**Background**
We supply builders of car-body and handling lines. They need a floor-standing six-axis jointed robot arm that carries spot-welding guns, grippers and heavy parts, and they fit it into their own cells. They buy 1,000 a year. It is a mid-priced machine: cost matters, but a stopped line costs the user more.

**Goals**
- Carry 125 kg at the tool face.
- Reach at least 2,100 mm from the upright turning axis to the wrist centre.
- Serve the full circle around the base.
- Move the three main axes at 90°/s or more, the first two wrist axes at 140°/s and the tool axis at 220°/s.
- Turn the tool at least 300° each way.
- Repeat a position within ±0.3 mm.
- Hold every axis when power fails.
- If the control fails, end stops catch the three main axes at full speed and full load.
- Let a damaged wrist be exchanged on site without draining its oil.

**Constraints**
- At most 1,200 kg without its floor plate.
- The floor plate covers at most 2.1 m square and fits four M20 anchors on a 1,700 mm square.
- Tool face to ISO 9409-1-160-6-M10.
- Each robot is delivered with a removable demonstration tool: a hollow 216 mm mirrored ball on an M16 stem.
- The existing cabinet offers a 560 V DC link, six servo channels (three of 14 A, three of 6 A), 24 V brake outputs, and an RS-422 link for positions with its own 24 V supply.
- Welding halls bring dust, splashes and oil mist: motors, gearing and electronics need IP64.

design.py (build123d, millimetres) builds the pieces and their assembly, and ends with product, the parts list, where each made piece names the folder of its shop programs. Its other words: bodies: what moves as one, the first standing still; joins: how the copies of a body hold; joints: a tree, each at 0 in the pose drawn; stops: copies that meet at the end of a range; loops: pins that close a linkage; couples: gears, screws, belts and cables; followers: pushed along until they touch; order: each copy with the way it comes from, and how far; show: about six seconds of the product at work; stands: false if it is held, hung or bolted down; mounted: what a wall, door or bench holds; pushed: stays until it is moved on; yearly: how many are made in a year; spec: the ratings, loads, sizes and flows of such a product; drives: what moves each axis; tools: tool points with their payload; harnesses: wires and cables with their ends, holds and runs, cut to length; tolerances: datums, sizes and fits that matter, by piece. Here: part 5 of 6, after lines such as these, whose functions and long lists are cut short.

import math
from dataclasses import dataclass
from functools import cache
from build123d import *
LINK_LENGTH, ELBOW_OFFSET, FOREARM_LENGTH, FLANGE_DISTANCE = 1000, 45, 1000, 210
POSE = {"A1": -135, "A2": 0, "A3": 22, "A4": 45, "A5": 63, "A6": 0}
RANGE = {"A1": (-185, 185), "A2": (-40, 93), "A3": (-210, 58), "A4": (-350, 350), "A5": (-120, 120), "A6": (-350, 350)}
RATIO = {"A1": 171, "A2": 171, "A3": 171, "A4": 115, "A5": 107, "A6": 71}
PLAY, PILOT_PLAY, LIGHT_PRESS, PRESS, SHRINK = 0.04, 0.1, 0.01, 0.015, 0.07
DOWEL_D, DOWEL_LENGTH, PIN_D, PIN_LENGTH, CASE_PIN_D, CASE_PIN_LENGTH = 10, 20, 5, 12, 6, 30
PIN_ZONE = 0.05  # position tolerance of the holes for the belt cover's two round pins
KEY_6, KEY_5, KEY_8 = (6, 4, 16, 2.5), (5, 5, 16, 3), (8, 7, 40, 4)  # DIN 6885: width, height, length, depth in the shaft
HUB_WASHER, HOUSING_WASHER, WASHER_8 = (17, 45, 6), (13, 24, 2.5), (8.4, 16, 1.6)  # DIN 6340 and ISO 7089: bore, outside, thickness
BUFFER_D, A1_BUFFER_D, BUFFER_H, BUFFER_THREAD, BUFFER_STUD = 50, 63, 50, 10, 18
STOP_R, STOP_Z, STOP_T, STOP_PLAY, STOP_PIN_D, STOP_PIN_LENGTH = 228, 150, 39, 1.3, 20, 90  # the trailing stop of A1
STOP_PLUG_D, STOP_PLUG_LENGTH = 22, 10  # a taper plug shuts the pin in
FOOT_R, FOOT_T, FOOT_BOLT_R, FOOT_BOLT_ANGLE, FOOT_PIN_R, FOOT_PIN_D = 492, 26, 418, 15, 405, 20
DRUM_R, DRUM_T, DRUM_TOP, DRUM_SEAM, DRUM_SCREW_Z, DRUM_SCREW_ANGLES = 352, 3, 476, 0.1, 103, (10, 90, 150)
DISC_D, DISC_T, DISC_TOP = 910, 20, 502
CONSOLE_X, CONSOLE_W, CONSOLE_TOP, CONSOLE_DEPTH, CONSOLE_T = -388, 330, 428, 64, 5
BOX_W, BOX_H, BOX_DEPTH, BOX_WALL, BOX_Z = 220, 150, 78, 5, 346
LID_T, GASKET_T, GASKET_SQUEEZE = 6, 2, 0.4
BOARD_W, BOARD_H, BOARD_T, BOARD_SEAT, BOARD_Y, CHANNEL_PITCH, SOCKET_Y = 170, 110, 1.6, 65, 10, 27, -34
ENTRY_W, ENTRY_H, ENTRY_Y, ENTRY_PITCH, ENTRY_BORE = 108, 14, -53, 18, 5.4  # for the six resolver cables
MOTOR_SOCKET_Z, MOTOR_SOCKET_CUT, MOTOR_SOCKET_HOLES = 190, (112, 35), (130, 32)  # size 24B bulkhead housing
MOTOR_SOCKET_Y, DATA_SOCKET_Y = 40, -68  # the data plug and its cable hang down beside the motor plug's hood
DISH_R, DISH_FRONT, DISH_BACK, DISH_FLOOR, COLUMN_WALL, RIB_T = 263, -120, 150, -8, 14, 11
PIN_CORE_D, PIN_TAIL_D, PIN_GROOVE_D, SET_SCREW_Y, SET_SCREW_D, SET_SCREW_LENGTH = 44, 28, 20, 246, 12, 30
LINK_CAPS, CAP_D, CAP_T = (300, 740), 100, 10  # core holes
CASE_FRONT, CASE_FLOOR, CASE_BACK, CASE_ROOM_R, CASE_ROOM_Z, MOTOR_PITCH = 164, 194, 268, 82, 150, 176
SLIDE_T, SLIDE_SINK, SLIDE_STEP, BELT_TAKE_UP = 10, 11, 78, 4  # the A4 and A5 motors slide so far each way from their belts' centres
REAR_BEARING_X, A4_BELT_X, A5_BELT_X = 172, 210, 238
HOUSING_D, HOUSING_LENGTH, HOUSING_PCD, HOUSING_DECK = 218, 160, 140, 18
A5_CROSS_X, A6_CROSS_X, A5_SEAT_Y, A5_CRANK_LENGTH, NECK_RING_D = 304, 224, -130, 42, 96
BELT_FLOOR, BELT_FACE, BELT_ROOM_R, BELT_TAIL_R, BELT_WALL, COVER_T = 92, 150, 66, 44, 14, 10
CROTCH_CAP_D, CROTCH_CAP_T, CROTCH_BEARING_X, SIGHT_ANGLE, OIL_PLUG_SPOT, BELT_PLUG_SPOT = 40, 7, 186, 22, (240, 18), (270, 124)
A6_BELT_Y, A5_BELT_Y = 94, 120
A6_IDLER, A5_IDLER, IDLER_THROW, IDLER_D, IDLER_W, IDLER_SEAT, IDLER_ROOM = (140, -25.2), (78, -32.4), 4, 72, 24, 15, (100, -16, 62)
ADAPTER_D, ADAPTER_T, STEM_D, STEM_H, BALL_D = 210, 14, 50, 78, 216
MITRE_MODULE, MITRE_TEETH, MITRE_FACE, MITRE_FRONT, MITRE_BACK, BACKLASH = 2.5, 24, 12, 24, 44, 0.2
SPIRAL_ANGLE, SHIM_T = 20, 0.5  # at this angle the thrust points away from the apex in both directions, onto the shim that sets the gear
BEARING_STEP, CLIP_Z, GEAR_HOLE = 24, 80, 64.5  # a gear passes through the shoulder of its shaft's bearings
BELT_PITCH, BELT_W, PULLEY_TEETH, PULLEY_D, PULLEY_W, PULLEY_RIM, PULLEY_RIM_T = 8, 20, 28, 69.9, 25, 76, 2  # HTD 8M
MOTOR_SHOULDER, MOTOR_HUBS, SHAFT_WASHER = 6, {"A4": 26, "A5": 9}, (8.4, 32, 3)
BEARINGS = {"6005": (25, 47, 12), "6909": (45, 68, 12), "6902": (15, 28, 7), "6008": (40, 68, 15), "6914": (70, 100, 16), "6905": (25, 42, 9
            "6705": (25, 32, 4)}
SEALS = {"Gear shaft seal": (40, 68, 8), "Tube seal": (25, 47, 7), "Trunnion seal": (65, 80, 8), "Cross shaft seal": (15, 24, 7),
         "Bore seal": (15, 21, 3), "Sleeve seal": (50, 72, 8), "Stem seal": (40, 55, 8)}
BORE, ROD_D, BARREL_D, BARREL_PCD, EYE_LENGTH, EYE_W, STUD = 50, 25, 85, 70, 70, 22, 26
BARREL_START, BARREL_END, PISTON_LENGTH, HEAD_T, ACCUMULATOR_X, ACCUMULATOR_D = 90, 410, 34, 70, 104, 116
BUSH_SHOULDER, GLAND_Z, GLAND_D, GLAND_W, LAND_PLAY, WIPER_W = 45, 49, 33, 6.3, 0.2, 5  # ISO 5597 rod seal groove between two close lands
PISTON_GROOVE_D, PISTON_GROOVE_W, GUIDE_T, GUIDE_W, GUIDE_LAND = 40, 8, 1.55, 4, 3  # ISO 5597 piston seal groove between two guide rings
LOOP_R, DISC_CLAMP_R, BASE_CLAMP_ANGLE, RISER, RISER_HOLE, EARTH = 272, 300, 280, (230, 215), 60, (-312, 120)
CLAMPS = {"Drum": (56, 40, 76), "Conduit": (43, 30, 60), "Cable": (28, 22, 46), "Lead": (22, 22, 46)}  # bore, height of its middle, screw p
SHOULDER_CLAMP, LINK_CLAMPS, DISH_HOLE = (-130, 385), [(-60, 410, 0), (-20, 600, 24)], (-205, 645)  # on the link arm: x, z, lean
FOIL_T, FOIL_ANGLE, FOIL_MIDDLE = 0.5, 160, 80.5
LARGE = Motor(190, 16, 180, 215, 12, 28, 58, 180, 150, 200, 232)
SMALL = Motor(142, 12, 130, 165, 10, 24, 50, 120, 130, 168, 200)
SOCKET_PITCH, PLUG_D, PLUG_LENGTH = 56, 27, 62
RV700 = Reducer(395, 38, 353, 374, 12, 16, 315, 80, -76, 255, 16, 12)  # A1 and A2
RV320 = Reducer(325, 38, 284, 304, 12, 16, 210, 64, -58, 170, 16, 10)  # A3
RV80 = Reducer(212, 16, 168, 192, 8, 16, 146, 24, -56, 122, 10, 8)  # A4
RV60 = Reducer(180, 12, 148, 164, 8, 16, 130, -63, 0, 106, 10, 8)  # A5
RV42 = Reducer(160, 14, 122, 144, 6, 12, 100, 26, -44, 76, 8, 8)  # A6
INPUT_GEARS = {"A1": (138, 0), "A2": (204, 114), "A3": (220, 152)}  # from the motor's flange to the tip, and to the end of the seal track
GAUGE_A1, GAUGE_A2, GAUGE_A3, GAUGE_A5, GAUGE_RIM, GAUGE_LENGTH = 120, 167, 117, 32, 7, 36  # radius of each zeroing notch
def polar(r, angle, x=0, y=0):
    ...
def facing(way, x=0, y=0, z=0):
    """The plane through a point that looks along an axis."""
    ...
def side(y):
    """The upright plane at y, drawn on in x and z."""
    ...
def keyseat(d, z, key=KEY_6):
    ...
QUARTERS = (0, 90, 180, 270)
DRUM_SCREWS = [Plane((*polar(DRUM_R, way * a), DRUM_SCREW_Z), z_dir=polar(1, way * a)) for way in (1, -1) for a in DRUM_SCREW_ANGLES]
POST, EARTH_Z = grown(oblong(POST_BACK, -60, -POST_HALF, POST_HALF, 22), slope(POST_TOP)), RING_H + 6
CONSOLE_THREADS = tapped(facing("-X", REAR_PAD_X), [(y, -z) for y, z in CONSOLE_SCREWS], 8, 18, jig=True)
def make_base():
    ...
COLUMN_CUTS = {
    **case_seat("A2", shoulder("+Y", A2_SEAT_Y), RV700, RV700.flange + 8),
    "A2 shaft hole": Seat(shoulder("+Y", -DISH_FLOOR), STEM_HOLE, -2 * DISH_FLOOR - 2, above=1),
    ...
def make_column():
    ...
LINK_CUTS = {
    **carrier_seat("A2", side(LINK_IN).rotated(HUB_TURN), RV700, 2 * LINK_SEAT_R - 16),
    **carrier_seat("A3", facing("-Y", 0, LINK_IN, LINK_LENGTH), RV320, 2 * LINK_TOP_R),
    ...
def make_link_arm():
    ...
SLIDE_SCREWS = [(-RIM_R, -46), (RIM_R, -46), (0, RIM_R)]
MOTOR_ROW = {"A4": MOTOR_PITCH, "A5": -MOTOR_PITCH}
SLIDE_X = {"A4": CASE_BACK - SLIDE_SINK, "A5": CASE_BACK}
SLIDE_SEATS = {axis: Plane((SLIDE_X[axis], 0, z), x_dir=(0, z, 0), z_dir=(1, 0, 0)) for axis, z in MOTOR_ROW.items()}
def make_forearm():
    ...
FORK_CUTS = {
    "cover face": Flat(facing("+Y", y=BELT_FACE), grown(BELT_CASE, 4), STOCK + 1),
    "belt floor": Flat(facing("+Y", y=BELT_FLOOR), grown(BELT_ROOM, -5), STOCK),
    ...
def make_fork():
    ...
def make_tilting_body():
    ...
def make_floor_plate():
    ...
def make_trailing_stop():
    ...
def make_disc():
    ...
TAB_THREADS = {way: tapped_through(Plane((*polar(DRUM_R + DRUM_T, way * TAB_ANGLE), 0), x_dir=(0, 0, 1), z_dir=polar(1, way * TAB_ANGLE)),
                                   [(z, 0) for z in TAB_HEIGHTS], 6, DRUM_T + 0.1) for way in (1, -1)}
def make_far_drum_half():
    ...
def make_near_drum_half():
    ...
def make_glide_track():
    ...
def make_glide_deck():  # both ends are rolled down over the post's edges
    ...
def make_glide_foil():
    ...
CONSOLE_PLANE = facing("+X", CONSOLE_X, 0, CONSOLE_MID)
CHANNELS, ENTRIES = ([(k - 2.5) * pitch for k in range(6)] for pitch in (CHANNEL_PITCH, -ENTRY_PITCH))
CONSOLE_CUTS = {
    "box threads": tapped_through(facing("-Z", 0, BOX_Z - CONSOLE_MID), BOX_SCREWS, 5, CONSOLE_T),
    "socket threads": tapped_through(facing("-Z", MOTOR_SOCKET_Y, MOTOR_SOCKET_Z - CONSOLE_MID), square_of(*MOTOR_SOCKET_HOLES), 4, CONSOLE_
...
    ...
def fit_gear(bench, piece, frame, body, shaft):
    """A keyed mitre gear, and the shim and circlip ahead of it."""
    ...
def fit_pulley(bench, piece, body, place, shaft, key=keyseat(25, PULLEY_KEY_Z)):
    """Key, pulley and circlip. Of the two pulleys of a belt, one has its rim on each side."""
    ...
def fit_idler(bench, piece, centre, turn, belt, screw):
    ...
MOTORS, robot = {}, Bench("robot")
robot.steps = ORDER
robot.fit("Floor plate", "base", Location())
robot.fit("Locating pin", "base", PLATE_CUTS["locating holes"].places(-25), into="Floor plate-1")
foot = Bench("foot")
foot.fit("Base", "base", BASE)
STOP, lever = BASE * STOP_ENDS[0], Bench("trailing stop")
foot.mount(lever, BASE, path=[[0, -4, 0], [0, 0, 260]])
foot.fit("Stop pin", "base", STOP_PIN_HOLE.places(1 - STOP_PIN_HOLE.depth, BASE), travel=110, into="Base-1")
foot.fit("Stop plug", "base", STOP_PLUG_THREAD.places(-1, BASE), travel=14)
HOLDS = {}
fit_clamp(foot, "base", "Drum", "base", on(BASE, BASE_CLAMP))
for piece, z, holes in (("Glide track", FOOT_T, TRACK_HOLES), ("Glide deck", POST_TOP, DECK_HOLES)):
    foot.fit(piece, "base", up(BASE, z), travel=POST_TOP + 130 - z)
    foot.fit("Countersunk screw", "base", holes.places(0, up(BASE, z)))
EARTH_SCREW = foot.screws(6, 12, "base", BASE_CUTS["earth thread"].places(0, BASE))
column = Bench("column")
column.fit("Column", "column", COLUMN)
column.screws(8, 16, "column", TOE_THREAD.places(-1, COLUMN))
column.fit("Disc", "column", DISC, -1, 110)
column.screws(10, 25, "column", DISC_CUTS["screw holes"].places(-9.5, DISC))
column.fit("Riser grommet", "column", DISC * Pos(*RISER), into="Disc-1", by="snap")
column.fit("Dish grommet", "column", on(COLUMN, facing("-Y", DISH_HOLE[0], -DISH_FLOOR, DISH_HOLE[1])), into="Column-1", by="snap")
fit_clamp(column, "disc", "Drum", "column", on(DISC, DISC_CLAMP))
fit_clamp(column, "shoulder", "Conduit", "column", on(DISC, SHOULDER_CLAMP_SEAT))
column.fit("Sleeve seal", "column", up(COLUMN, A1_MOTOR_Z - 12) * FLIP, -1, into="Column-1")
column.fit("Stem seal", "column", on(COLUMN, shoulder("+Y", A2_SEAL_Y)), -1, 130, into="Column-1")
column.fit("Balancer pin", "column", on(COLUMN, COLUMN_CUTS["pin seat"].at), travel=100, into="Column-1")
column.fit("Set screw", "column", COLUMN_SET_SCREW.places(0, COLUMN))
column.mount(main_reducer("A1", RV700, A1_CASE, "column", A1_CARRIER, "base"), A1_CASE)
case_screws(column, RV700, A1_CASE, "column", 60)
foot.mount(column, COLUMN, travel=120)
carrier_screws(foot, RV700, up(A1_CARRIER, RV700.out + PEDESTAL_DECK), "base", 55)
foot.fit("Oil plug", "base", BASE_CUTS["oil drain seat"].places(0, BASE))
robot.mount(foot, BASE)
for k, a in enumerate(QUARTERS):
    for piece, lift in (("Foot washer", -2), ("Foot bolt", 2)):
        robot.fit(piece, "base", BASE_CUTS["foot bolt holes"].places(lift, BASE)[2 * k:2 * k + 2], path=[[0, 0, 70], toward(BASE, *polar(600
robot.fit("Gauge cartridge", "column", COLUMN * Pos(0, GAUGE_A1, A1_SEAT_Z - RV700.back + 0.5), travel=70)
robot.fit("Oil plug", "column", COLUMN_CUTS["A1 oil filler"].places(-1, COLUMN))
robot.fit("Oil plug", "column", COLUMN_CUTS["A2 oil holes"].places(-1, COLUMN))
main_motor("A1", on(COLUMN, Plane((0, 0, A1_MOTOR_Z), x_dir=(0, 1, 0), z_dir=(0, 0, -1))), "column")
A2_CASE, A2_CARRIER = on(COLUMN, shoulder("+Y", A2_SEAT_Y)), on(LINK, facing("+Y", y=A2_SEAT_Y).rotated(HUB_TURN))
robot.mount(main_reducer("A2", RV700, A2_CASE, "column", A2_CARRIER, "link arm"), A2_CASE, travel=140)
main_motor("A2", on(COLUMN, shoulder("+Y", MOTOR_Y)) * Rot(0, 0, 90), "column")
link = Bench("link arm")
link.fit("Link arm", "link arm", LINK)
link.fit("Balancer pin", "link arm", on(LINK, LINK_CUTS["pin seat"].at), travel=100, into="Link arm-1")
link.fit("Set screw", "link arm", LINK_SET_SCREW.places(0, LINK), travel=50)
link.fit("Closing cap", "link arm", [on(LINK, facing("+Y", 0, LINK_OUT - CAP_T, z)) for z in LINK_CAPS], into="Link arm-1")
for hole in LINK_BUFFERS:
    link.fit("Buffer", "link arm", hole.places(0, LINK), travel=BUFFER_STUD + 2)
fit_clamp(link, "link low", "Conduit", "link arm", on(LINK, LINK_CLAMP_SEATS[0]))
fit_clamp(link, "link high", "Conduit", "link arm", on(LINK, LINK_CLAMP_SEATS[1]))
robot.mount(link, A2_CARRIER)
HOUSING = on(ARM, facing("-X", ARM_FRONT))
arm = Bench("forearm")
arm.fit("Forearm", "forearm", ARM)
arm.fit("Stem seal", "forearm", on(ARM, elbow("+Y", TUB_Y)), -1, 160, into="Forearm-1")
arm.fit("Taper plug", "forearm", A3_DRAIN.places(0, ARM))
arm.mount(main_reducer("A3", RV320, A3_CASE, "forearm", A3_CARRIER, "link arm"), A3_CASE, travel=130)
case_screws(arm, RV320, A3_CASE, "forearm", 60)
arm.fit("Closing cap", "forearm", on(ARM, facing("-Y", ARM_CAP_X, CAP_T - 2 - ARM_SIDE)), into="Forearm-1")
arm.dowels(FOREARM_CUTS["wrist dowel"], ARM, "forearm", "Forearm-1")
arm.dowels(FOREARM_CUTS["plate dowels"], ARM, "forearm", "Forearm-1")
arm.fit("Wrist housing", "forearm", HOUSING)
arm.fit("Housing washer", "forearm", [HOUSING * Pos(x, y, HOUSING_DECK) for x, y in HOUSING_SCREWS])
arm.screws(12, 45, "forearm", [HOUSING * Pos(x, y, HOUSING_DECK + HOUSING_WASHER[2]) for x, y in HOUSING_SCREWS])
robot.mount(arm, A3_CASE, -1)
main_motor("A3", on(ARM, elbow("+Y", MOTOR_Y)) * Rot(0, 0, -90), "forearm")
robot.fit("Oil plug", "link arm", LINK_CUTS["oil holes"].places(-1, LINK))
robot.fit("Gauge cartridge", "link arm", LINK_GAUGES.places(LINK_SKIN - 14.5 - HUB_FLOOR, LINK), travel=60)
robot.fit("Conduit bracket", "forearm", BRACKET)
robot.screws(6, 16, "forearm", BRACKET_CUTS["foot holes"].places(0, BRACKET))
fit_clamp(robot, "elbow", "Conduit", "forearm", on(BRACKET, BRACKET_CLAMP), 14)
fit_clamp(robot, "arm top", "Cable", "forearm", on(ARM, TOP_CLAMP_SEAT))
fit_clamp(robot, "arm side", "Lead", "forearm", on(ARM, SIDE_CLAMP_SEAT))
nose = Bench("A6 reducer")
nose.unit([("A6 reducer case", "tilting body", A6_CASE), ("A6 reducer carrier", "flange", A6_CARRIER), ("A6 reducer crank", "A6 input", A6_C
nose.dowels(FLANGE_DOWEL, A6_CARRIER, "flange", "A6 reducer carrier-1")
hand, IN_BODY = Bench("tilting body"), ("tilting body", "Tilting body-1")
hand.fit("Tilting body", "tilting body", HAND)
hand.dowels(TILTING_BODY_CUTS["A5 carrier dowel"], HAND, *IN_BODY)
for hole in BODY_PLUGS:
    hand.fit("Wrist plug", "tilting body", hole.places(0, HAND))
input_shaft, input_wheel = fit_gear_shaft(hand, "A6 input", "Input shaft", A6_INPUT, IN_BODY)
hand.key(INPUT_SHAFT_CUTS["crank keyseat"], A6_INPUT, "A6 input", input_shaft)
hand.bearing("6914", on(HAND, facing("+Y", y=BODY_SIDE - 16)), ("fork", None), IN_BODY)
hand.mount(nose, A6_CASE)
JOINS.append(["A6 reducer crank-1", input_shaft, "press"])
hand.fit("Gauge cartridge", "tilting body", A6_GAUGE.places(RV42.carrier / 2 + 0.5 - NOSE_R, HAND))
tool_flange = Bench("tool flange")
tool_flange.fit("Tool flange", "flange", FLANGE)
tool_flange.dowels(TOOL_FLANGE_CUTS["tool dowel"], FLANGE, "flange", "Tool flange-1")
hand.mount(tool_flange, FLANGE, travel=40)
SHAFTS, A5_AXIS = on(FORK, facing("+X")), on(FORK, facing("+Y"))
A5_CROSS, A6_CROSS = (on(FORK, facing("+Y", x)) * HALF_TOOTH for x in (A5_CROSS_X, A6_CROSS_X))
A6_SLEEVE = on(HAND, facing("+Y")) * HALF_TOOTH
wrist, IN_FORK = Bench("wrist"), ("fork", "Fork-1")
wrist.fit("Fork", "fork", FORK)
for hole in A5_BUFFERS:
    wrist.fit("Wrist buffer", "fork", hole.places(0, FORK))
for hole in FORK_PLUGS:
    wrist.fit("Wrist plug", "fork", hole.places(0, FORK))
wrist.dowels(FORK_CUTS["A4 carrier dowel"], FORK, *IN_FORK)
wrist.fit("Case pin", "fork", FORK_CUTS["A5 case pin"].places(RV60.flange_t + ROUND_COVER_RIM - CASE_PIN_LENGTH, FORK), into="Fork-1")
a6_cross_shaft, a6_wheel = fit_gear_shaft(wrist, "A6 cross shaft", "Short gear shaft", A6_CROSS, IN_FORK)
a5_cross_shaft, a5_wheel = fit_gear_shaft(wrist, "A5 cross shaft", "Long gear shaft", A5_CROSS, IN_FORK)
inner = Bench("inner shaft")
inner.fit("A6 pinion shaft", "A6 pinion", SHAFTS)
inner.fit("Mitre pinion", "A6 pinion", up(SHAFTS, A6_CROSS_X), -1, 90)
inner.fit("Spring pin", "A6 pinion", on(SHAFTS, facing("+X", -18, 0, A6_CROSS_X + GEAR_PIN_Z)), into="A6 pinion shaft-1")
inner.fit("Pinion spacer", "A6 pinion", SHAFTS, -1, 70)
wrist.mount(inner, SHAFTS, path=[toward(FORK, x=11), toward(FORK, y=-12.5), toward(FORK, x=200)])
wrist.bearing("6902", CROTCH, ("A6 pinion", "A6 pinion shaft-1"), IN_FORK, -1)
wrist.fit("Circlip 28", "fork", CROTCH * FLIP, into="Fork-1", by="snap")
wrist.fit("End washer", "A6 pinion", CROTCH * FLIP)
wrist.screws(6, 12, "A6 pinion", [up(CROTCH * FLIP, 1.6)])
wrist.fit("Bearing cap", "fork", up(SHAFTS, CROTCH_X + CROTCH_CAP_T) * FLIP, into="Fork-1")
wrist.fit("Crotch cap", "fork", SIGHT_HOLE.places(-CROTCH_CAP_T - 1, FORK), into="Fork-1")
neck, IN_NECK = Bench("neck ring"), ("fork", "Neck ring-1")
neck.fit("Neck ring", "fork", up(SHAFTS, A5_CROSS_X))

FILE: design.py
fit_seal(neck, "Tube seal", IN_NECK, up(SHAFTS, A5_CROSS_X + NECK_RING_END - 1))
neck.fit("Neck O-ring", "fork", up(SHAFTS, A5_CROSS_X + NECK_SEAL_Z), -1, 70)
middle, ON_PINION_SHAFT = Bench("middle shaft"), ("A5 pinion", "A5 pinion shaft-1")
middle.fit("A5 pinion shaft", "A5 pinion", SHAFTS)
middle.fit("Bore seal", "A5 pinion", up(SHAFTS, NOSE_FLOOR) * FLIP, into=ON_PINION_SHAFT[1])
middle.fit("Nose bearing", "A5 pinion", up(SHAFTS, A5_NOSE + 0.5), -1, into=ON_PINION_SHAFT[1])
middle.bearing("6905", up(SHAFTS, BELL_Z - BEARINGS["6905"][2]), ON_PINION_SHAFT, ("A4 crank", None), -1, 100)
middle.mount(neck, SHAFTS, -1)
middle.bearing("6005", up(SHAFTS, A5_CROSS_X + MITRE_BACK), ON_PINION_SHAFT, IN_NECK, -1, 60)
middle.fit("Circlip 47", "fork", up(SHAFTS, A5_CROSS_X + MITRE_BACK - 1.75), -1, into="Neck ring-1", by="snap")
middle.fit("Shim", "A5 pinion", up(SHAFTS, A5_CROSS_X + MITRE_BACK - SHIM_T), -1)
middle.key(A5_PINION_SHAFT_CUTS["gear keyseat"], SHAFTS, *ON_PINION_SHAFT)
a5_pinion = fit_gear(middle, "Left mitre gear", up(SHAFTS, A5_CROSS_X), *ON_PINION_SHAFT)
wrist.mount(middle, SHAFTS, travel=130)

# ---- A5
wrist.mount(hand, FLANGE, travel=220)
trunnion = Bench("trunnion")
trunnion.fit("Trunnion", "fork", A5_AXIS)
sleeve, sleeve_shaft = gear_shaft_group("A6 sleeve", "Hollow shaft", "6005", A6_SLEEVE, ("fork", "Trunnion-1"))
fit_seal(sleeve, "Bore seal", ("A6 sleeve", sleeve_shaft), up(A6_SLEEVE, HOLLOW_END - 0.5))
trunnion.mount(sleeve, A6_SLEEVE, travel=150)
trunnion.fit("Circlip 47", "fork", up(A6_SLEEVE, CLIP_Z), travel=90, into="Trunnion-1", by="snap")
fit_seal(trunnion, "Tube seal", ("fork", "Trunnion-1"), up(A6_SLEEVE, BELT_FLOOR - 1))
trunnion.fit("Shaft circlip 25", "A6 sleeve", up(A6_SLEEVE, A6_BELT_Y) * FLIP, -1, into=sleeve_shaft, by="snap")
sleeve_wheel = fit_gear(trunnion, "Left mitre gear", A6_SLEEVE, "A6 sleeve", sleeve_shaft)
wrist.mount(trunnion, A5_AXIS, travel=140)
wrist.fit("Countersunk screw", "fork", TRUNNION_CUTS["screw holes"].places(0, A5_AXIS))
a6_driver = fit_pulley(wrist, "Pulley", "A6 cross shaft", up(A6_CROSS, A6_BELT_Y), a6_cross_shaft)
a6_belt = wrist.fit("Middle belt", "fork", up(A5_AXIS, A6_BELT_Y), travel=70)
a6_driven = fit_pulley(wrist, "Outer-rim pulley", "A6 sleeve", up(A6_SLEEVE, A6_BELT_Y), sleeve_shaft)
fit_idler(wrist, "Short idler post", A6_IDLER, 180, A6_BELT_Y, 40)
wrist.fit("Cross shaft", "A5 input", A5_AXIS, travel=290)
wrist.fit("Shaft circlip 15", "A5 input", up(A5_AXIS, CROSS_CLIP), -1, 90, into="Cross shaft-1", by="snap")
wrist.key(CROSS_SHAFT_CUTS["reducer keyseat"], A5_AXIS, "A5 input", "Cross shaft-1", "Key 5")
A5_CASE, A5_CARRIER = on(FORK, side(A5_SEAT_Y)), on(HAND, side(A5_SEAT_Y))
wrist.unit([("A5 reducer case", "fork", A5_CASE), ("A5 reducer carrier", "tilting body", A5_CARRIER), ("A5 reducer crank", "A5 input", A5_CASE)])
JOINS.append(["A5 reducer crank-1", "Cross shaft-1", "press"])
carrier_screws(wrist, RV60, A5_CARRIER, "tilting body", 80)
wrist.fit("Round cover", "fork", up(A5_CASE, RV60.flange_t))
wrist.fit("Cover screw", "fork", ROUND_COVER_CUTS["screw holes"].places(0, up(A5_CASE, RV60.flange_t)))
wrist.fit("Gauge cartridge", "fork", A5_CASE * Pos(GAUGE_A5, 0, 0.5))
a5_driver = fit_pulley(wrist, "Pulley", "A5 cross shaft", up(A5_CROSS, A5_BELT_Y), a5_cross_shaft)
wrist.fit("Long belt", "fork", up(A5_AXIS, A5_BELT_Y))
a5_driven = fit_pulley(wrist, "Outer-rim pulley", "A5 input", up(A5_AXIS, A5_BELT_Y), "Cross shaft-1")
fit_idler(wrist, "Long idler post", A5_IDLER, 0, A5_BELT_Y, 65)
wrist.bearing("6902", up(A5_AXIS, BELT_FACE), ("A5 input", "Cross shaft-1"), ("fork", "Belt cover-1"))
wrist.fit("Cover pin", "fork", FORK_CUTS["cover pins"].places(-PIN_LENGTH / 2, FORK), into="Fork-1")
wrist.fit("Belt cover", "fork", up(A5_AXIS, BELT_FACE))
wrist.screws(5, 16, "fork", BELT_COVER_CUTS["screw holes"].places(-5.5, up(A5_AXIS, BELT_FACE)))
# only now is the long belt tensioned, and its idler's screw tightened, through the cover
wrist.fit("Idler cap", "fork", on(up(A5_AXIS, BELT_FACE - CROTCH_CAP_T), BELT_COVER_CUTS["idler hole"].at), into="Belt cover-1")

# ---- A4
A4_CASE, A4_CARRIER, OUTER = up(HOUSING, HOUSING_LENGTH), on(FORK, facing("-X", A4_SEAT_X)), on(ARM, facing("+X", -FOREARM_LENGTH))
wrist.unit([("A4 reducer case", "forearm", A4_CASE), ("A4 reducer carrier", "fork", A4_CARRIER), ("A4 reducer crank", "A4 crank", A4_CASE)], -1, 110)
carrier_screws(wrist, RV80, up(A4_CARRIER, RV80.back) * FLIP, "fork", 100)
# the three long shafts go into the forearm from behind, and stay there when the wrist is changed
quill = Bench("A6 drive shaft")
quill.fit("A6 shaft", "A6 shaft", SHAFTS)
quill.fit("Spline sleeve", "A6 shaft", SHAFTS, -1)
quill.fit("Sleeve pin", "A6 shaft", on(SHAFTS, facing("+X", -10, 0, SLEEVE_PIN_Z)), into="A6 shaft-1")
second = Bench("A5 drive shaft")
second.fit("A5 shaft", "A5 shaft", SHAFTS)
for z, way in zip(BUSHES, (-1, 1)):
    second.fit("Shaft bush", "A5 shaft", up(SHAFTS, z), way, 200, into="A5 shaft-1")
second.bearing("6705", up(SHAFTS, A5_FRONT_BEARING), ("A5 shaft", "A5 shaft-1"), ("A4 shaft", "A4 shaft-1"), -1)
second.fit("Spiral ring", "A5 shaft", up(SHAFTS, A5_FRONT_BEARING - END_FLOAT) * FLIP, travel=50, into="A5 shaft-1", by="snap")
outer = Bench("drive shafts")
outer.fit("A4 shaft", "A4 shaft", OUTER)
outer.fit("Needle bearing", "A4 shaft", up(OUTER, A4_SHAFT_END - NEEDLE_W), into="A4 shaft-1")
outer.bearing("6008", up(OUTER, A4_REAR_BEARING), ("A4 shaft", "A4 shaft-1"), ("forearm", "Forearm-1"), travel=70)
outer.mount(second, OUTER, -1, 860)
outer.mount(quill, OUTER, -1, 890)
robot.mount(outer, OUTER, travel=890)
robot.fit("Circlip 68", "forearm", up(OUTER, A4_REAR_BEARING + BEARINGS["6008"][2]), travel=130, into="Forearm-1", by="snap")
robot.bearing("6008", up(OUTER, A4_FRONT_BEARING), ("A4 shaft", "A4 shaft-1"), ("forearm", "Wrist housing-1"), -1, 170)
robot.fit("Shaft circlip 40", "A4 shaft", up(OUTER, A4_FRONT_BEARING) * FLIP, travel=170, into="A4 shaft-1", by="snap")
robot.fit("Stud", "forearm", WRIST_HOUSING_CUTS["case threads"].places(RV80.flange_t + 8.5, HOUSING))
robot.mount(wrist, A4_CASE, travel=110)
for k, a in enumerate(QUARTERS):
    quarter = WRIST_HOUSING_CUTS["case threads"].places(RV80.flange_t, HOUSING)[4 * k:4 * k + 4]
    robot.fit("Nut", "forearm", quarter, path=[toward(A4_CASE, z=9), toward(A4_CASE, *polar(120, a + 45))])
robot.fit("Gauge cartridge", "forearm", A4_GAUGE.places((RV80.carrier - HOUSING_D) / 2 + 0.5, HOUSING))

# ---- belts and motors behind the elbow
fit_pulley(robot, "A4 shaft pulley", "A4 shaft", up(OUTER, FOREARM_LENGTH + A4_BELT_X), "A4 shaft-1", keyseat(40, -A4_HUB / 2))
a4_belt = robot.fit("Short belt", "forearm", on(ARM, facing("+X", A4_BELT_X)) * Rot(0, 0, 90), travel=100)
A5_PULLEY = on(ARM, facing("+X", A5_BELT_X))
robot.fit("Thrust washer", "A5 shaft", up(OUTER, A4_SHAFT_END + END_FLOAT), travel=80)
a5_shaft_pulley = robot.fit("A5 shaft pulley", "A5 shaft", A5_PULLEY, travel=70, into="A5 shaft-1", by="clamp")
robot.screws(6, 20, "A5 shaft", [on(A5_PULLEY, CLAMP_SEAT)])
a5_belt = robot.fit("Short belt", "forearm", A5_PULLEY * Rot(0, 0, -90), travel=70)
# The middle of the case is still open: each pulley enters its slack belt, its slide is drawn out, and the strand's tension is measured.
for axis, hub in MOTOR_HUBS.items():
    slide, face = on(ARM, SLIDE_SEATS[axis]), SLIDE_X[axis] + SLIDE_T
    seat = on(ARM, facing("-X", face, 0, MOTOR_ROW[axis])) * HALF_TURN
    drive = motor_group(axis, "Small", seat, "forearm")
    drive.fit("Motor slide", "forearm", slide, -1, 60)
    drive.screws(10, 20, "forearm", motor_screws(SMALL, seat))
    drive.fit(MOTOR_PULLEYS[axis], f"{axis} rotor", up(seat, MOTOR_SHOULDER + hub), travel=70, into=MOTORS[axis][1][1])
    drive.fit("Shaft washer", f"{axis} rotor", up(seat, MOTOR_PULLEY_END))
    drive.screws(8, 20, f"{axis} rotor", [up(seat, MOTOR_PULLEY_END + SHAFT_WASHER[2])])
    robot.mount(drive, slide, path=[toward(slide, y=-BELT_TAKE_UP), toward(slide, z=110)])
    for x, y in SLIDE_SCREWS:
        for piece, z in (("Washer M8", SLIDE_T), ("Screw M8x30", SLIDE_T + WASHER_8[2])):
            robot.fit(piece, "forearm", slide * Pos(x, y, z), path=[toward(slide, z=32), toward(slide, x, y)])
MOTOR_PLATE, A6_SEAT = on(ARM, facing("+X", CASE_BACK)), on(ARM, facing("-X", A6_MOTOR_X)) * HALF_TURN
robot.fit("Motor plate", "forearm", MOTOR_PLATE, travel=260)
robot.screws(8, 35, "forearm", MOTOR_PLATE_CUTS["screw holes"].places(0, MOTOR_PLATE))
# the A6 shaft floats between two greased splines, which take up offset and the forearm's growth
A6_ROTOR = on(SHAFTS, facing("-Z", z=FOREARM_LENGTH + A6_MOTOR_X))
robot.mount(motor_group("A6", "Small", A6_SEAT, "forearm", ("Splined motor rotor", A6_ROTOR)), A6_SEAT, -1, 220)
robot.screws(10, 30, "forearm", motor_screws(SMALL, A6_SEAT))

# ---- counterbalance
ROD, HEAD = up(BALANCER, BALANCER_LENGTH - EYE_LENGTH - ROD_LENGTH), up(BALANCER, BARREL_END - 4)
piston = Bench("piston")
piston.fit("Piston rod", "piston rod", ROD)
piston.fit("Rod O-ring", "piston rod", up(ROD, -1.5), -1)
piston.fit("Piston", "piston rod", ROD, -1)
piston.fit("Piston seal", "piston rod", up(ROD, PISTON.grooves[0][1]), -1)
for _, z, _ in PISTON.grooves[:0:-1]:
    piston.fit("Guide ring", "piston rod", up(ROD, z + 0.1), -1, into="Piston-1", by="snap")
head = Bench("cylinder head")
head.fit("Cylinder head", "cylinder", HEAD)
head.fit("Rod bush", "cylinder", up(HEAD, BUSH_SHOULDER - BUSH_LENGTH), -1, 50, into="Cylinder head-1")
head.fit("Rod seal", "cylinder", up(HEAD, GLAND_Z + GLAND_W) * FLIP, -1, into="Cylinder head-1", by="snap")
head.fit("Wiper", "cylinder", up(HEAD, HEAD_T - 4 - WIPER_W), into="Cylinder head-1")
head.fit("Barrel O-ring", "cylinder", up(HEAD, 4.8), -1)
balancer = Bench("counterbalance")
balancer.fit("Barrel", "cylinder", BALANCER)
balancer.mount(piston, BALANCER, travel=310)
balancer.mount(head, BALANCER, travel=190)
balancer.screws(8, 70, "cylinder", CYLINDER_HEAD_CUTS["screw holes"].places(-11, HEAD))
balancer.fit("Barrel cap", "cylinder", BALANCER, -1)
balancer.screws(8, 35, "cylinder", BARREL_CUTS["cap threads"].places(BARREL_START - EYE_LENGTH, BALANCER))
balancer.fit("Breather", "cylinder", BARREL_CAP_CUTS["breather port"].places(0, BALANCER))
balancer.fit("Bellows", "cylinder", up(HEAD, HEAD_T - 4), travel=130, into="Cylinder head-1")
balancer.unit([("Rod end", "cylinder", BALANCER), ("Rod end ball", "column", BALANCER)], -1)
balancer.unit([(piece, body, up(BALANCER, BALANCER_LENGTH) * FLIP) for piece, body in (("Rod end", "piston rod"), ("Rod end ball", "link arm"))], -1)
balancer.fit("Accumulator", "cylinder", CYLINDER_HEAD_CUTS["accumulator ports"].places(0, HEAD))
balancer.fit("Pressure gauge", "cylinder", HEAD_PORTS[0].places(0, HEAD))
balancer.fit("Filling valve", "cylinder", HEAD_PORTS[1].places(0, HEAD))
robot.mount(balancer, A2_CASE)
for body, frame, cuts in (("column", COLUMN, COLUMN_CUTS), ("link arm", LINK, LINK_CUTS)):
    pin_end = up(on(frame, cuts["pin seat"].at), PIN_COLLAR + EYE_W)
    robot.fit("Pin washer", body, pin_end)
    robot.screws(12, 25, body, [up(pin_end, 3)])

# ---- plugs, drum and console
ENDS = {}
for axis, (seat, parts) in sorted(MOTORS.items()):
    for mouth, kind, pins in zip(sockets(LARGE if axis <= "A3" else SMALL), ("power", "resolver"), (7, 12)):
        plug = on(seat, mouth)
        name = robot.fit("Motor plug", "column" if axis <= "A2" else "forearm", plug, travel=14)
        ENDS[f"{axis} {kind}"] = {"on": parts[0], "drawn": name, "by": f"M23 {pins}", "at": point(plug, z=PLUG_LENGTH - 10), "out": toward(plug, z=1),
                                  "keyed": "marked with its axis, and cut to reach only its own motor"}
for piece, way, seats in (("Far drum half", 1, DRUM_SCREWS[:3]), ("Near drum half", -1, DRUM_SCREWS[3:])):
    half = Bench(piece.lower())
    half.fit(piece, "base", BASE)
    half.fit("Glide foil", "base", BASE * Rot(0, 0, way * FOIL_MIDDLE), into=f"{piece}-1", by="glue", path=[[0, -way * 400, 0]])
    robot.mount(half, BASE, path=[[0, way * 500, 0]])
    for at in seats:
        robot.fit("Button screw", "base", on(BASE, at.offset(DRUM_T)), travel=12)

CONSOLE, BOX = on(BASE, CONSOLE_PLANE), on(BASE, facing("-X", CONSOLE_X - BOX_DEPTH, 0, BOX_Z)) * HALF_TURN
MOTOR_SOCKET, BOARD = on(BASE, facing("-X", CONSOLE_X, MOTOR_SOCKET_Y, MOTOR_SOCKET_Z)), BOX * Pos(0, BOARD_Y, -BOARD_SEAT) * HALF_TURN
robot.fit("Console", "base", CONSOLE, -1, 150)
robot.screws(8, 20, "base", CONSOLE_THREADS.places(CONSOLE_T, BASE))
for holes in TAB_THREADS.values():  # 2 N m and thread lock: the drum's sheet bears twice that
    robot.fit("Tab screw", "base", holes.places(CONSOLE_T, BASE), travel=12)
robot.fit("Motor socket", "base", MOTOR_SOCKET)
robot.screws(4, 8, "base", CONSOLE_CUTS["socket threads"].places(4, CONSOLE))
# the box stays on the console; its grommet, board and plugs are reached under the lid
robot.fit("Resolver box", "base", BOX)  # flange sealant behind it, as under the wrist's covers and the motor plate, is left out
robot.fit("Screw M5x10", "base", BOX_CUTS["screw seats"].places(0, BOX), travel=90)
robot.fit("Cable entry", "base", up(BOX, -BOX_DEPTH), travel=90, into="Resolver box-1", by="snap")
robot.fit("Resolver board", "base", BOARD, travel=80)
robot.screws(3, 8, "base", [BOARD * Pos(x, y, BOARD_T) for x, y in BOARD_SCREWS])
robot.fit("Data socket", "base", on(BOX, DATA_SOCKET))
robot.fit("Lid gasket", "base", BOX)
robot.fit("Box lid", "base", up(BOX, GASKET_T - GASKET_SQUEEZE))
robot.fit("Countersunk screw", "base", LID_HOLES.places(GASKET_T - GASKET_SQUEEZE, BOX))

# ---- tool
robot.fit("Adapter", "flange", FLANGE)
robot.fit("Tool screw", "flange", ADAPTER_CUTS["screw holes"].places(0, FLANGE))
robot.fit("Mirror ball", "flange", up(FLANGE, ADAPTER_T))


# ================================================================ wiring
# The cabinet is left out. It feeds the robot through the motor socket and the data socket:
#   560 V DC link   six servo channels; A1 to A3 14 A each (56 A for a second) by 4 mm2 cores, A4 to A6 6 A each by 1 mm2 cores
#   24 V, 6 A       six brake outputs, each by two cores of its motor's cable; the brakes close without it
#   24 V, 0.75 A    resolver board, by the data lead; the board makes 15 V, 5 V and 3.3 V
# Each motor cable's screen is clamped all round at both ends: in its module of the motor socket, and in the shell of its plug.
# Each resolver and thermal switch reaches its channel J1 to J6 of the board by four twisted pairs, whose screen is earthed there.
# Each channel has its own driver for 7 V and 50 mA; the board reports by RS-422.
# The two-channel stop circuit in the cabinet opens the drive contactors and the brake outputs.
MOTOR_CORES = [("U", 1, "black"), ("V", 2, "brown"), ("W", 6, "grey"), ("PE", 3, "green-yellow"), ("BRAKE+", 4, "red 1 mm2"),
               ("BRAKE-", 5, "blue 1 mm2"), ("SCREEN", 7, "screen")]
RESOLVER_CORES = [("EXC{}_P", 10, "white"), ("EXC{}_N", 7, "brown"), ("COS{}_P", 11, "green"), ("COS{}_N", 12, "yellow"),
                  ("SIN{}_P", 1, "grey"), ("SIN{}_N", 2, "pink"), ("TEMP{}", 8, "blue"), ("GND", 9, "red"), ("SCREEN", 3, "screen")]
DATA_WIRES = [("+24V", "red"), ("GND", "black"), ("TX_P", "green"), ("TX_N", "yellow"), ("RX_P", "grey"), ("RX_N", "pink")]
AXES = range(1, 7)


def motor_cable(n):
    size, amps, d = (4, 14, 13.5) if n <= 3 else (1, 6, 8.8)
    cores = [[net if net == "PE" else f"A{n} {net}", str(7 * n - 6 + k), str(pin), colour, amps if k < 3 else 1 * ("BRAKE" in net)]
             for k, (net, pin, colour) in enumerate(MOTOR_CORES)]
    return {"kind": f"6x{size} screened robot cable 600 V", "d": d, "from": "motor socket", "to": f"A{n} power", "cores": cores}


def resolver_cable(n):
    cores = [[net.format(n), str(k + 1), str(pin), colour, 0.05] for k, (net, pin, colour) in enumerate(RESOLVER_CORES)]
    return {"kind": "4x2x0.14 twisted pair screened robot cable", "d": ENTRY_BORE, "from": f"channel {n}", "to": f"A{n} resolver", "cores": cores}


def way(frame, *spots):
    return [point(frame, *spot) for spot in spots]


def breakout(frame, at, along):
    return {"at": point(frame, *at), "along": toward(frame, *along)}


def drum_loop():
    """The upright bend and the upper leg of the loop that follows A1."""
    low, high = FOOT_T + CLAMPS["Drum"][1] - 6, DISC_TOP - DISC_T - CLAMPS["Drum"][1]
    bend, r = BASE_CLAMP_ANGLE + 100 + POSE["A1"] / 2, (high - low) / 2
    turn = [(bend + math.degrees(x / LOOP_R), z) for x, z in (polar(r, a, 0, low + r) for a in range(-90, 91, 30))]
    upper = [(a, high) for a in range(round(bend) - 20, BASE_CLAMP_ANGLE + POSE["A1"] + 10, -20)]
    return way(BASE, *[(*polar(LOOP_R + (DISC_CLAMP_R - LOOP_R) * (z - low) / (high - low), a), z) for a, z in turn + upper])


def lead_in(end, length):
    return [round(a + length * b, 1) for a, b in zip(ENDS[end]["at"], ENDS[end]["out"])]


ENDS["motor socket"] = {"on": "Console-1", "drawn": "Motor socket-1", "by": "heavy-duty 43", "at": point(MOTOR_SOCKET, z=-8), "out": [1, 0, 0],
                        "row": [0, 1, 0], "amps": 40, "fitted_in_place": True}
ENDS["earth"] = {"on": EARTH_SCREW, "by": "ring M6", "at": point(BASE, *EARTH, EARTH_Z), "out": [0, -1, 0], "row": [0, 0, 1], "after": EARTH_SCREW}
ENDS.update({f"channel {n}": {"board": "Resolver board-1", "ref": f"J{n}", "after": "Data socket-1",
                              "keyed": "marked with its axis, and cut to reach only its own socket"} for n in AXES})
HOLDS.update({f"entry {n}": {"by": "Cable entry-1", "at": point(BOX, x, ENTRY_Y, BOX_WALL / 2 - BOX_DEPTH), "along": [1, 0, 0],
                             "after": "Cable entry-1"} for n, x in zip(AXES, ENTRIES)})
HOLDS["signals"] = breakout(BASE, (-312, -85, 256), (0.1, -0.8, -0.6))
HOLDS["riser"] = {"by": "Riser grommet-1", "at": point(DISC, *RISER, DISC_T / 2), "along": [0, 0, 1]}
HOLDS["column"] = breakout(COLUMN, (*RISER, DISC_TOP + 25), (0, 0, 1))
HOLDS["dish"] = breakout(COLUMN, (DISH_HOLE[0] - 5, -130, DISH_HOLE[1] - 15), (-0.2, -1, -0.2))
# where each motor lead leaves the trunk, its free length, and the way that it is led
LEADS = {
    "A1 power": ("column", 450, way(COLUMN, (200, 235, 660), (100, 275, 745))),
    "A1 resolver": ("column", 455, way(COLUMN, (170, 235, 640), (40, 265, 715))),
    "A2 power": ("dish", 400, way(COLUMN, (-280, -260, 590))), "A2 resolver": ("dish", 360, way(COLUMN, (-300, -250, 580))),
    "A3 power": ("arm top", 420, way(ARM, (100, -90, 250), (62, -225, 236))),
    "A3 resolver": ("arm top", 430, way(ARM, (90, -85, 248), (20, -225, 226))),
    "A4 power": ("arm side", 140, []), "A4 resolver": ("arm side", 155, []),
    "A5 power": ("arm side", 470, way(ARM, (312, -128, 110), (312, -112, -130))),
    "A5 resolver": ("arm side", 485, way(ARM, (300, -124, 120), (304, -106, -100))),
    "A6 power": ("arm side", 295, way(ARM, (318, -112, 120), (322, -102, 50))), "A6 resolver": ("arm side", 315, way(ARM, (322, -104, 110))),
}
HARNESSES = [
    {"name": "Cable set", "after": "Motor plug-12", "ends": ENDS, "holds": HOLDS,
     "runs": [*([f"channel {n}", 175, point(BOX, 1.25 * x, -5, -10), f"entry {n}", length, "signals"]
                for n, x, length in zip(AXES, ENTRIES, (110, 122, 136, 151, 167, 184))),
              {"via": ["signals", 525, *way(BASE, (-290, -160, 200), (-190, -240, 125), (-50, -280, 70)), "base"], "cover": "braid"},
              {"via": ["motor socket", 645, *way(BASE, (-308, -40, 178), (-295, -140, 150), (-220, -205, 100), (-90, -270, 66)), "base"],
               "cover": "ties"},
              ["motor socket", 185, *way(BASE, (-312, 30, 150), (-312, 60, 123)), "earth"],
              {"via": ["base", 1540, *drum_loop(), "disc"], "cover": "conduit 42"},
              {"via": ["disc", 390, *way(COLUMN, (50, 304, 424), (150, 270, 388), (215, 226, 408)), "riser"], "cover": "ties"},
              ["riser", 35, "column"],
              {"via": ["column", 775,
                       *way(COLUMN, (140, 225, 600), (-100, 205, 610), (DISH_HOLE[0], 90, DISH_HOLE[1]), (DISH_HOLE[0], 0, DISH_HOLE[1])), "dish"],
               "cover": "braid"},
              {"via": ["column", 460, *way(COLUMN, (170, 262, 590), (50, 350, 545)), "shoulder"], "cover": "ties"},
              {"via": ["shoulder", 930, *way(COLUMN, (-320, 400, 580), (-440, 400, 780), (-470, 355, 1050)), "link low"], "cover": "conduit 32"},
              {"via": ["link low", 196, "link high"], "cover": "conduit 32"},
              {"via": ["link high", 1030, *way(LINK, (20, 365, 840), (-60, 440, 1010), (-200, 475, 1060)), *way(ARM, (-320, 380, 80)), "elbow"],
               "cover": "conduit 32"},
              {"via": ["elbow", 600, *way(ARM, (-315, 150, 70), (-230, 112, 150), (-100, 92, 190), (10, 72, 226)), "arm top"], "cover": "ties"},
              {"via": ["arm top", 245, *way(ARM, (135, -90, 228)), "arm side"], "cover": "ties"},
              *([start, length, *spots, lead_in(end, 40), end] for end, (start, length, spots) in LEADS.items())],
     "wires": [["PE", "motor socket.43", "earth.1", "10 mm2 green-yellow"]],
     "cables": [cable(n) for n in AXES for cable in (motor_cable, resolver_cable)]},
    {"name": "Data lead", "after": "Data socket-1",
     "ends": {"board": {"board": "Resolver board-1", "ref": "J7"},
              "socket": {"on": "Data socket-1", "by": "lead", "at": point(on(BOX, DATA_SOCKET), z=-10), "out": [0, 0, 1], "row": [0, 1, 0],
                         "pitch": 2}},
     "runs": [{"via": ["socket", 75, point(BOX, 64, -32, -22), "board"],
               "cover": "twisted"}],
     "wires": [[net, f"socket.{k + 1}", f"board.{k + 1}", f"AWG24 {colour}", 0.3] for k, (net, colour) in enumerate(DATA_WIRES)]},
]


def copies(name, piece):
    return [place * piece for place in PLACES[name]]


if __name__ == "__main__":
    assembly = Compound(children=[
        *copies("Floor plate", make_floor_plate()),  # Floor plate
        *copies("Base", make_base()),  # Base
        *copies("Far drum half", make_far_drum_half()),  # Far drum half
        *copies("Near drum half", make_near_drum_half()),  # Near drum half
        *copies("Console", make_console()),  # Console
        *copies("Resolver box", make_resolver_box()),  # Resolver box
        *copies("Resolver board", make_resolver_board()),  # Resolver board
        *copies("Disc", make_disc()),  # Disc
        *copies("Column", make_column()),  # Column
        *copies("Link arm", make_link_arm()),  # Link arm
        *copies("Forearm", make_forearm()),  # Forearm
        *copies("Conduit bracket", make_conduit_bracket()),  # Conduit bracket
        *copies("Motor plate", make_motor_plate()),  # Motor plate
        *copies("Motor slide", make_motor_slide()),  # Motor slide
        *copies("A4 shaft", make_a4_shaft()),  # A4 shaft
        *copies("A5 shaft", make_a5_shaft()),  # A5 shaft
        *copies("A6 shaft", make_a6_shaft()),  # A6 shaft
        *copies("Wrist housing", make_wrist_housing()),  # Wrist housing
        *copies("Fork", make_fork()),  # Fork
        *copies("Tilting body", make_tilting_body()),  # Tilting body
        *copies("Belt cover", make_belt_cover()),  # Belt cover
        *copies("Round cover", make_round_cover()),  # Round cover
        *copies("Long gear shaft", make_long_gear_shaft()),  # Long gear shaft
        *copies("Short gear shaft", make_short_gear_shaft()),  # Short gear shaft
        *copies("Input shaft", make_input_shaft()),  # Input shaft
        *copies("Hollow shaft", make_hollow_shaft()),  # Hollow shaft
        *copies("Cross shaft", make_cross_shaft()),  # Cross shaft
        *copies("Pinion spacer", make_pinion_spacer()),  # Pinion spacer
        *copies("Neck ring", make_neck_ring()),  # Neck ring
        *copies("Trunnion", make_trunnion()),  # Trunnion
        *copies("Tool flange", make_tool_flange()),  # Tool flange
        *copies("Adapter", make_adapter()),  # Adapter
        *copies("Barrel", make_barrel()),  # Barrel
        *copies("Barrel cap", make_barrel_cap()),  # Barrel cap
        *copies("Cylinder head", make_cylinder_head()),  # Cylinder head
        *copies("Piston", make_piston()),  # Piston
        *copies("Piston rod", make_piston_rod()),  # Piston rod
        *copies("Balancer pin", make_balancer_pin()),  # Balancer pin
        *copies("Trailing stop", make_trailing_stop()),  # Trailing stop
        *copies("Long idler post", make_long_idler_post()),  # Long idler post
        *copies("Short idler post", make_short_idler_post()),  # Short idler post
        *copies("A5 pinion shaft", make_a5_pinion_shaft()),  # A5 pinion shaft
        *copies("A6 pinion shaft", make_a6_pinion_shaft()),  # A6 pinion shaft
        *copies("Spline sleeve", make_spline_sleeve()),  # Spline sleeve
        *copies("Box lid", make_box_lid()),  # Box lid
        *copies("Lid gasket", make_lid_gasket()),  # Lid gasket
        *copies("Glide track", make_glide_track()),  # Glide track
        *copies("Glide deck", make_glide_deck()),  # Glide deck
        *copies("Large motor stator", motor_case(LARGE)),  # Large motor stator
        *copies("Large motor rotor", motor_rotor(LARGE)),  # Large motor rotor
        *copies("Large motor brake", motor_insert(LARGE, 1)),  # Large motor brake
        *copies("Large motor resolver", motor_insert(LARGE, 2)),  # Large motor resolver
        *copies("Small motor stator", motor_case(SMALL)),  # Small motor stator
        *copies("Small motor rotor", motor_rotor(SMALL)),  # Small motor rotor
        *copies("Splined motor rotor", make_splined_rotor()),  # Splined motor rotor
        *copies("Small motor brake", motor_insert(SMALL, 1)),  # Small motor brake
        *copies("Small motor resolver", motor_insert(SMALL, 2)),  # Small motor resolver
        *copies("A1 reducer case", main_case(RV700)),  # A1 reducer case
        *copies("A1 reducer carrier", main_carrier(RV700, GAUGE_A1)),  # A1 reducer carrier
        *copies("A2 reducer case", main_case(RV700, GAUGE_A2)),  # A2 reducer case
        *copies("A2 reducer carrier", main_carrier(RV700)),  # A2 reducer carrier
        *copies("A3 reducer case", main_case(RV320, GAUGE_A3)),  # A3 reducer case
        *copies("A3 reducer carrier", main_carrier(RV320)),  # A3 reducer carrier
        *copies("A1 input gear", input_gear(*INPUT_GEARS["A1"])),  # A1 input gear
        *copies("A2 input gear", input_gear(*INPUT_GEARS["A2"])),  # A2 input gear
        *copies("A3 input gear", input_gear(*INPUT_GEARS["A3"])),  # A3 input gear
        *copies("A4 reducer case", wrist_case(RV80)),  # A4 reducer case
        *copies("A4 reducer carrier", wrist_carrier(RV80)),  # A4 reducer carrier
        *copies("A4 reducer crank", make_a4_crank()),  # A4 reducer crank
        *copies("A5 reducer case", wrist_case(RV60)),  # A5 reducer case
        *copies("A5 reducer carrier", wrist_carrier(RV60)),  # A5 reducer carrier
        *copies("A5 reducer crank", wrist_input(RV60)),  # A5 reducer crank
        *copies("A6 reducer case", wrist_case(RV42)),  # A6 reducer case
        *copies("A6 reducer carrier", wrist_carrier(RV42)),  # A6 reducer carrier
        *copies("A6 reducer crank", wrist_input(RV42)),  # A6 reducer crank
        *copies("Mitre gear", mitre_gear(25, 1)),  # Mitre gear
        *copies("Left mitre gear", mitre_gear(25, -1)),  # Left mitre gear
        *copies("Mitre pinion", mitre_gear(15, -1)),  # Mitre pinion
        *copies("Shim", ring(25.1, 31, SHIM_T)),  # Shim
        *copies("Short belt", toothed_belt(MOTOR_PITCH)),  # Short belt
        *copies("Middle belt", toothed_belt(A6_CROSS_X, A6_IDLER)),  # Middle belt
        *copies("Long belt", toothed_belt(A5_CROSS_X, A5_IDLER)),  # Long belt
        *copies("Bearing 6005 inner", bearing_ring("6005", False)),  # Bearing 6005 inner
        *copies("Bearing 6005 outer", bearing_ring("6005", True)),  # Bearing 6005 outer
        *copies("Bearing 6909 inner", bearing_ring("6909", False)),  # Bearing 6909 inner
        *copies("Bearing 6909 outer", bearing_ring("6909", True)),  # Bearing 6909 outer
        *copies("Bearing 6902 inner", bearing_ring("6902", False)),  # Bearing 6902 inner
        *copies("Bearing 6902 outer", bearing_ring("6902", True)),  # Bearing 6902 outer
        *copies("Bearing 6008 inner", bearing_ring("6008", False)),  # Bearing 6008 inner
        *copies("Bearing 6008 outer", bearing_ring("6008", True)),  # Bearing 6008 outer
        *copies("Bearing 6914 inner", floating_ring("6914", False)),  # Bearing 6914 inner
        *copies("Bearing 6914 outer", floating_ring("6914", True)),  # Bearing 6914 outer
        *copies("Bearing 6905 inner", floating_ring("6905", False)),  # Bearing 6905 inner
        *copies("Bearing 6905 outer", floating_ring("6905", True)),  # Bearing 6905 outer
        *copies("Bearing 6705 inner", bearing_ring("6705", False)),  # Bearing 6705 inner
        *copies("Bearing 6705 outer", bearing_ring("6705", True)),  # Bearing 6705 outer
        *copies("Pulley", pulley(*PULLEYS["Pulley"])),  # Pulley
        *copies("Outer-rim pulley", pulley(*PULLEYS["Outer-rim pulley"])),  # Outer-rim pulley
        *copies("Motor pulley", pulley(*PULLEYS["Motor pulley"])),  # Motor pulley
        *copies("A4 shaft pulley", pulley(*PULLEYS["A4 shaft pulley"])),  # A4 shaft pulley
        *copies("A5 motor pulley", pulley(*PULLEYS["A5 motor pulley"])),  # A5 motor pulley

        *copies("A5 shaft pulley", make_clamp_pulley()),  # A5 shaft pulley
        *copies("Spiral ring", shaft_circlip(25)),  # Spiral ring
        *copies("Thrust washer", ring(*THRUST_WASHER, A5_BELT_X - A4_BELT_X - PULLEY_W - END_FLOAT)),  # Thrust washer
        *copies("Shaft washer", ring(*SHAFT_WASHER)),  # Shaft washer
        *copies("Shaft circlip 15", shaft_circlip(15)),  # Shaft circlip 15
        *copies("Shaft circlip 25", shaft_circlip(25)),  # Shaft circlip 25
        *copies("Shaft circlip 40", shaft_circlip(40)),  # Shaft circlip 40
        *copies("Idler", make_idler()),  # Idler
        *copies("Washer M8", ring(*WASHER_8)),  # Washer M8
        *copies("Hub washer", ring(*HUB_WASHER)),  # Hub washer
        *copies("Housing washer", ring(*HOUSING_WASHER)),  # Housing washer
        *copies("End washer", ring(6.4, 18, 1.6)),  # End washer
        *copies("Needle bearing", ring(25.03, 32.04, NEEDLE_W)),  # Needle bearing
        *copies("Nose bearing", ring(15.03, NEEDLE_SEAT + 0.04, 12)),  # Nose bearing
        *copies("Shaft bush", ring(15.06, 18.04, BUSH_LENGTH)),  # Shaft bush
        *copies("Rod bush", ring(25.06, 28.04, BUSH_LENGTH)),  # Rod bush
        *copies("Circlip 28", circlip(28)),  # Circlip 28
        *copies("Circlip 47", circlip(47)),  # Circlip 47
        *copies("Circlip 68", circlip(68)),  # Circlip 68
        *copies("Key 6", parallel_key(KEY_6)),  # Key 6
        *copies("Key 5", parallel_key(KEY_5)),  # Key 5
        *copies("Spring pin", ring(3, 5, 36)),  # Spring pin
        *copies("Sleeve pin", ring(2.4, 4, 20)),  # Sleeve pin
        *copies("Sleeve seal", lip_seal(*SEALS["Sleeve seal"])),  # Sleeve seal
        *copies("Stem seal", lip_seal(*SEALS["Stem seal"])),  # Stem seal
        *copies("Gear shaft seal", lip_seal(*SEALS["Gear shaft seal"])),  # Gear shaft seal
        *copies("Tube seal", lip_seal(*SEALS["Tube seal"])),  # Tube seal
        *copies("Trunnion seal", lip_seal(*SEALS["Trunnion seal"])),  # Trunnion seal
        *copies("Cross shaft seal", lip_seal(*SEALS["Cross shaft seal"])),  # Cross shaft seal
        *copies("Bore seal", lip_seal(*SEALS["Bore seal"])),  # Bore seal
        *copies("Rod seal", u_cup(ROD_D, GLAND_D, GLAND_W)),  # Rod seal
        *copies("Piston seal", u_cup(PISTON_GROOVE_D, BORE, PISTON_GROOVE_W)),  # Piston seal
        *copies("Wiper", lip_seal(ROD_D, GLAND_D, WIPER_W)),  # Wiper
        *copies("Guide ring", split_ring(BORE - PLAY, BORE - 2 * GUIDE_T, GUIDE_W - 0.2, 2)),  # Guide ring
        *copies("Breather", make_breather()),  # Breather
        *copies("A1 case O-ring", o_ring(346, 4)),  # A1 case O-ring
        *copies("A2 case O-ring", o_ring(346, 4)),  # A2 case O-ring
        *copies("A3 case O-ring", o_ring(277, 4)),  # A3 case O-ring
        *copies("Carrier O-ring", o_ring(120, 4)),  # Carrier O-ring
        *copies("Neck O-ring", o_ring(91, 3)),  # Neck O-ring
        *copies("Barrel O-ring", o_ring(54, 2)),  # Barrel O-ring
        *copies("Rod O-ring", o_ring(17, 2)),  # Rod O-ring
        *copies("Sealing washer", ring(8.7, 14, 1)),  # Sealing washer
        *copies("Oil plug", make_oil_plug()),  # Oil plug
        *copies("Taper plug", headless(16, 10, 8)),  # Taper plug
        *copies("Wrist plug", headless(16, 10, 8)),  # Wrist plug
        *copies("Stop plug", headless(STOP_PLUG_D, STOP_PLUG_LENGTH, 10)),  # Stop plug
        *copies("Set screw", headless(SET_SCREW_D, SET_SCREW_LENGTH, 6)),  # Set screw
        *copies("Closing cap", closing_cap(CAP_D, CAP_T)),  # Closing cap
        *copies("Crotch cap", closing_cap(CROTCH_CAP_D, CROTCH_CAP_T)),  # Crotch cap
        *copies("Bearing cap", closing_cap(CROTCH_CAP_D, CROTCH_CAP_T)),  # Bearing cap
        *copies("Idler cap", closing_cap(CROTCH_CAP_D, CROTCH_CAP_T)),  # Idler cap
        *copies("Buffer", buffer(BUFFER_D)),  # Buffer
        *copies("A1 buffer", buffer(A1_BUFFER_D)),  # A1 buffer
        *copies("Gauge cartridge", make_gauge_cartridge()),  # Gauge cartridge
        *copies("Accumulator", make_accumulator()),  # Accumulator
        *copies("Pressure gauge", make_pressure_gauge()),  # Pressure gauge
        *copies("Filling valve", make_filling_valve()),  # Filling valve
        *copies("Rod end", make_rod_end()),  # Rod end
        *copies("Rod end ball", make_rod_end_ball()),  # Rod end ball
        *copies("Bellows", make_bellows()),  # Bellows
        *copies("Pin washer", ring(13, 37, 3)),  # Pin washer
        *copies("Drum clamp", cable_clamp("Drum")),  # Drum clamp
        *copies("Conduit clamp", cable_clamp("Conduit")),  # Conduit clamp
        *copies("Cable clamp", cable_clamp("Cable")),  # Cable clamp
        *copies("Lead clamp", cable_clamp("Lead")),  # Lead clamp
        *copies("Riser grommet", grommet(37.5, RISER_HOLE, DISC_T)),  # Riser grommet
        *copies("Dish grommet", grommet(36, 50, -2 * DISH_FLOOR)),  # Dish grommet
        *copies("Cable entry", make_cable_entry()),  # Cable entry
        *copies("Glide foil", make_glide_foil()),  # Glide foil
        *copies("Motor plug", make_motor_plug()),  # Motor plug
        *copies("Motor socket", make_motor_socket()),  # Motor socket
        *copies("Data socket", make_data_socket()),  # Data socket
        *copies("Mirror ball", make_mirror_ball()),  # Mirror ball
        *copies("Foot bolt", make_foot_bolt()),  # Foot bolt
        *copies("Foot washer", ring(25, 44, 4)),  # Foot washer
        *copies("Locating pin", dowel(FOOT_PIN_D, 50)),  # Locating pin
        *copies("Dowel", dowel(DOWEL_D, DOWEL_LENGTH)),  # Dowel
        *copies("Cover pin", dowel(PIN_D, PIN_LENGTH)),  # Cover pin
        *copies("Button screw", button_screw(10)),  # Button screw
        *copies("Tab screw", button_screw(8)),  # Tab screw
        *copies("Countersunk screw", make_countersunk_screw()),  # Countersunk screw
        *copies("Wrist buffer", make_wrist_buffer()),  # Wrist buffer
        *copies("Stud", make_stud()),  # Stud
        *copies("Nut", make_nut()),  # Nut
        *copies("Stop pin", dowel(STOP_PIN_D, STOP_PIN_LENGTH)),  # Stop pin
        *copies("Case pin", dowel(CASE_PIN_D, CASE_PIN_LENGTH)),  # Case pin
        *copies("Motor screw", cap_screw(12, 35)),  # Motor screw
        *copies("Tool screw", cap_screw(10, 30)),  # Tool screw
        *copies("Cover screw", cap_screw(8, 35)),  # Cover screw
        *copies("Screw M3x8", cap_screw(3, 8)),  # Screw M3x8
        *copies("Screw M4x8", cap_screw(4, 8)),  # Screw M4x8
        *copies("Screw M5x10", cap_screw(5, 10)),  # Screw M5x10
        *copies("Screw M5x16", cap_screw(5, 16)),  # Screw M5x16
        *copies("Screw M6x12", cap_screw(6, 12)),  # Screw M6x12
        *copies("Screw M6x14", cap_screw(6, 14)),  # Screw M6x14
        *copies("Screw M6x16", cap_screw(6, 16)),  # Screw M6x16
        *copies("Screw M6x20", cap_screw(6, 20)),  # Screw M6x20
        *copies("Screw M6x25", cap_screw(6, 25)),  # Screw M6x25
        *copies("Screw M8x16", cap_screw(8, 16)),  # Screw M8x16
        *copies("Screw M8x20", cap_screw(8, 20)),  # Screw M8x20
        *copies("Screw M8x30", cap_screw(8, 30)),  # Screw M8x30
        *copies("Screw M8x35", cap_screw(8, 35)),  # Screw M8x35
        *copies("Screw M8x40", cap_screw(8, 40)),  # Screw M8x40
        *copies("Screw M8x60", cap_screw(8, 60)),  # Screw M8x60
        *copies("Screw M8x65", cap_screw(8, 65)),  # Screw M8x65
        *copies("Screw M8x70", cap_screw(8, 70)),  # Screw M8x70
        *copies("Screw M10x20", cap_screw(10, 20)),  # Screw M10x20
        *copies("Screw M10x25", cap_screw(10, 25)),  # Screw M10x25
        *copies("Screw M10x30", cap_screw(10, 30)),  # Screw M10x30
        *copies("Screw M10x80", cap_screw(10, 80)),  # Screw M10x80
        *copies("Screw M10x100", cap_screw(10, 100)),  # Screw M10x100
        *copies("Screw M12x25", cap_screw(12, 25)),  # Screw M12x25
        *copies("Screw M12x45", cap_screw(12, 45)),  # Screw M12x45
        *copies("Screw M12x60", cap_screw(12, 60)),  # Screw M12x60
        *copies("Screw M16x55", cap_screw(16, 55)),  # Screw M16x55
        *copies("Screw M16x60", cap_screw(16, 60)),  # Screw M16x60
    ])


def hinge(name, on_body, moves, frame, way=1, **more):
    return {"name": name, "type": "hinge", "on": on_body, "moves": moves, "at": point(frame), "axis": toward(frame, z=way), **more}


def robot_axis(name, on_body, moves, frame, way=1):
    return hinge(name, on_body, moves, frame, way, range=[end - POSE[name] for end in RANGE[name]])


def geared(follows, drive, *between):
    return {"follows": follows, "drive": drive, "ratio": -1, "between": list(between)}


def splined(follows, drive, *between):
    return {"follows": follows, "drive": drive, "ratio": 1, "between": list(between)}


def belted(follows, drive, belt, *between):
    return {"follows": follows, "drive": drive, "between": list(between), "belt": belt}


def reduced(follows, axis, way, *between):
    return {"follows": follows, "drive": axis, "ratio": way * RATIO[axis], "between": list(between), "unit": True}


# rated and peak torque at the joint, and speed
# The counterbalance is filled to 100 bar with the link arm upright, which leaves 0.3 l of spare oil. At full reach it has 137 bar,
# or 155 after a fast move, and takes another 3600 N m off A2.
RATINGS = {"A1": (2900, 11000, 100), "A2": (2900, 11000, 100), "A3": (2900, 7800, 100), "A4": (780, 1900, 155), "A5": (600, 1500, 165),
           "A6": (410, 1000, 250)}
# A4 also turns the motors of A5 and A6, and A5 that of A6, which the controller makes up for; each couple has one drive
COUPLED = {"A5": {"with": "A4"}, "A6": {"with": "A4"}}


def in_position(holes):
    """Pin holes whose axes are held close to their true places."""
    return {"features": [{"at": point(place), "d": holes.d, "position": PIN_ZONE} for place in holes.places(-2)]}


product = {
    "name": "Six-axis industrial robot, 125 kg",
    "yearly": 1000,
    "pieces": PIECES,
    "bodies": BODIES,
    "joins": JOINS,
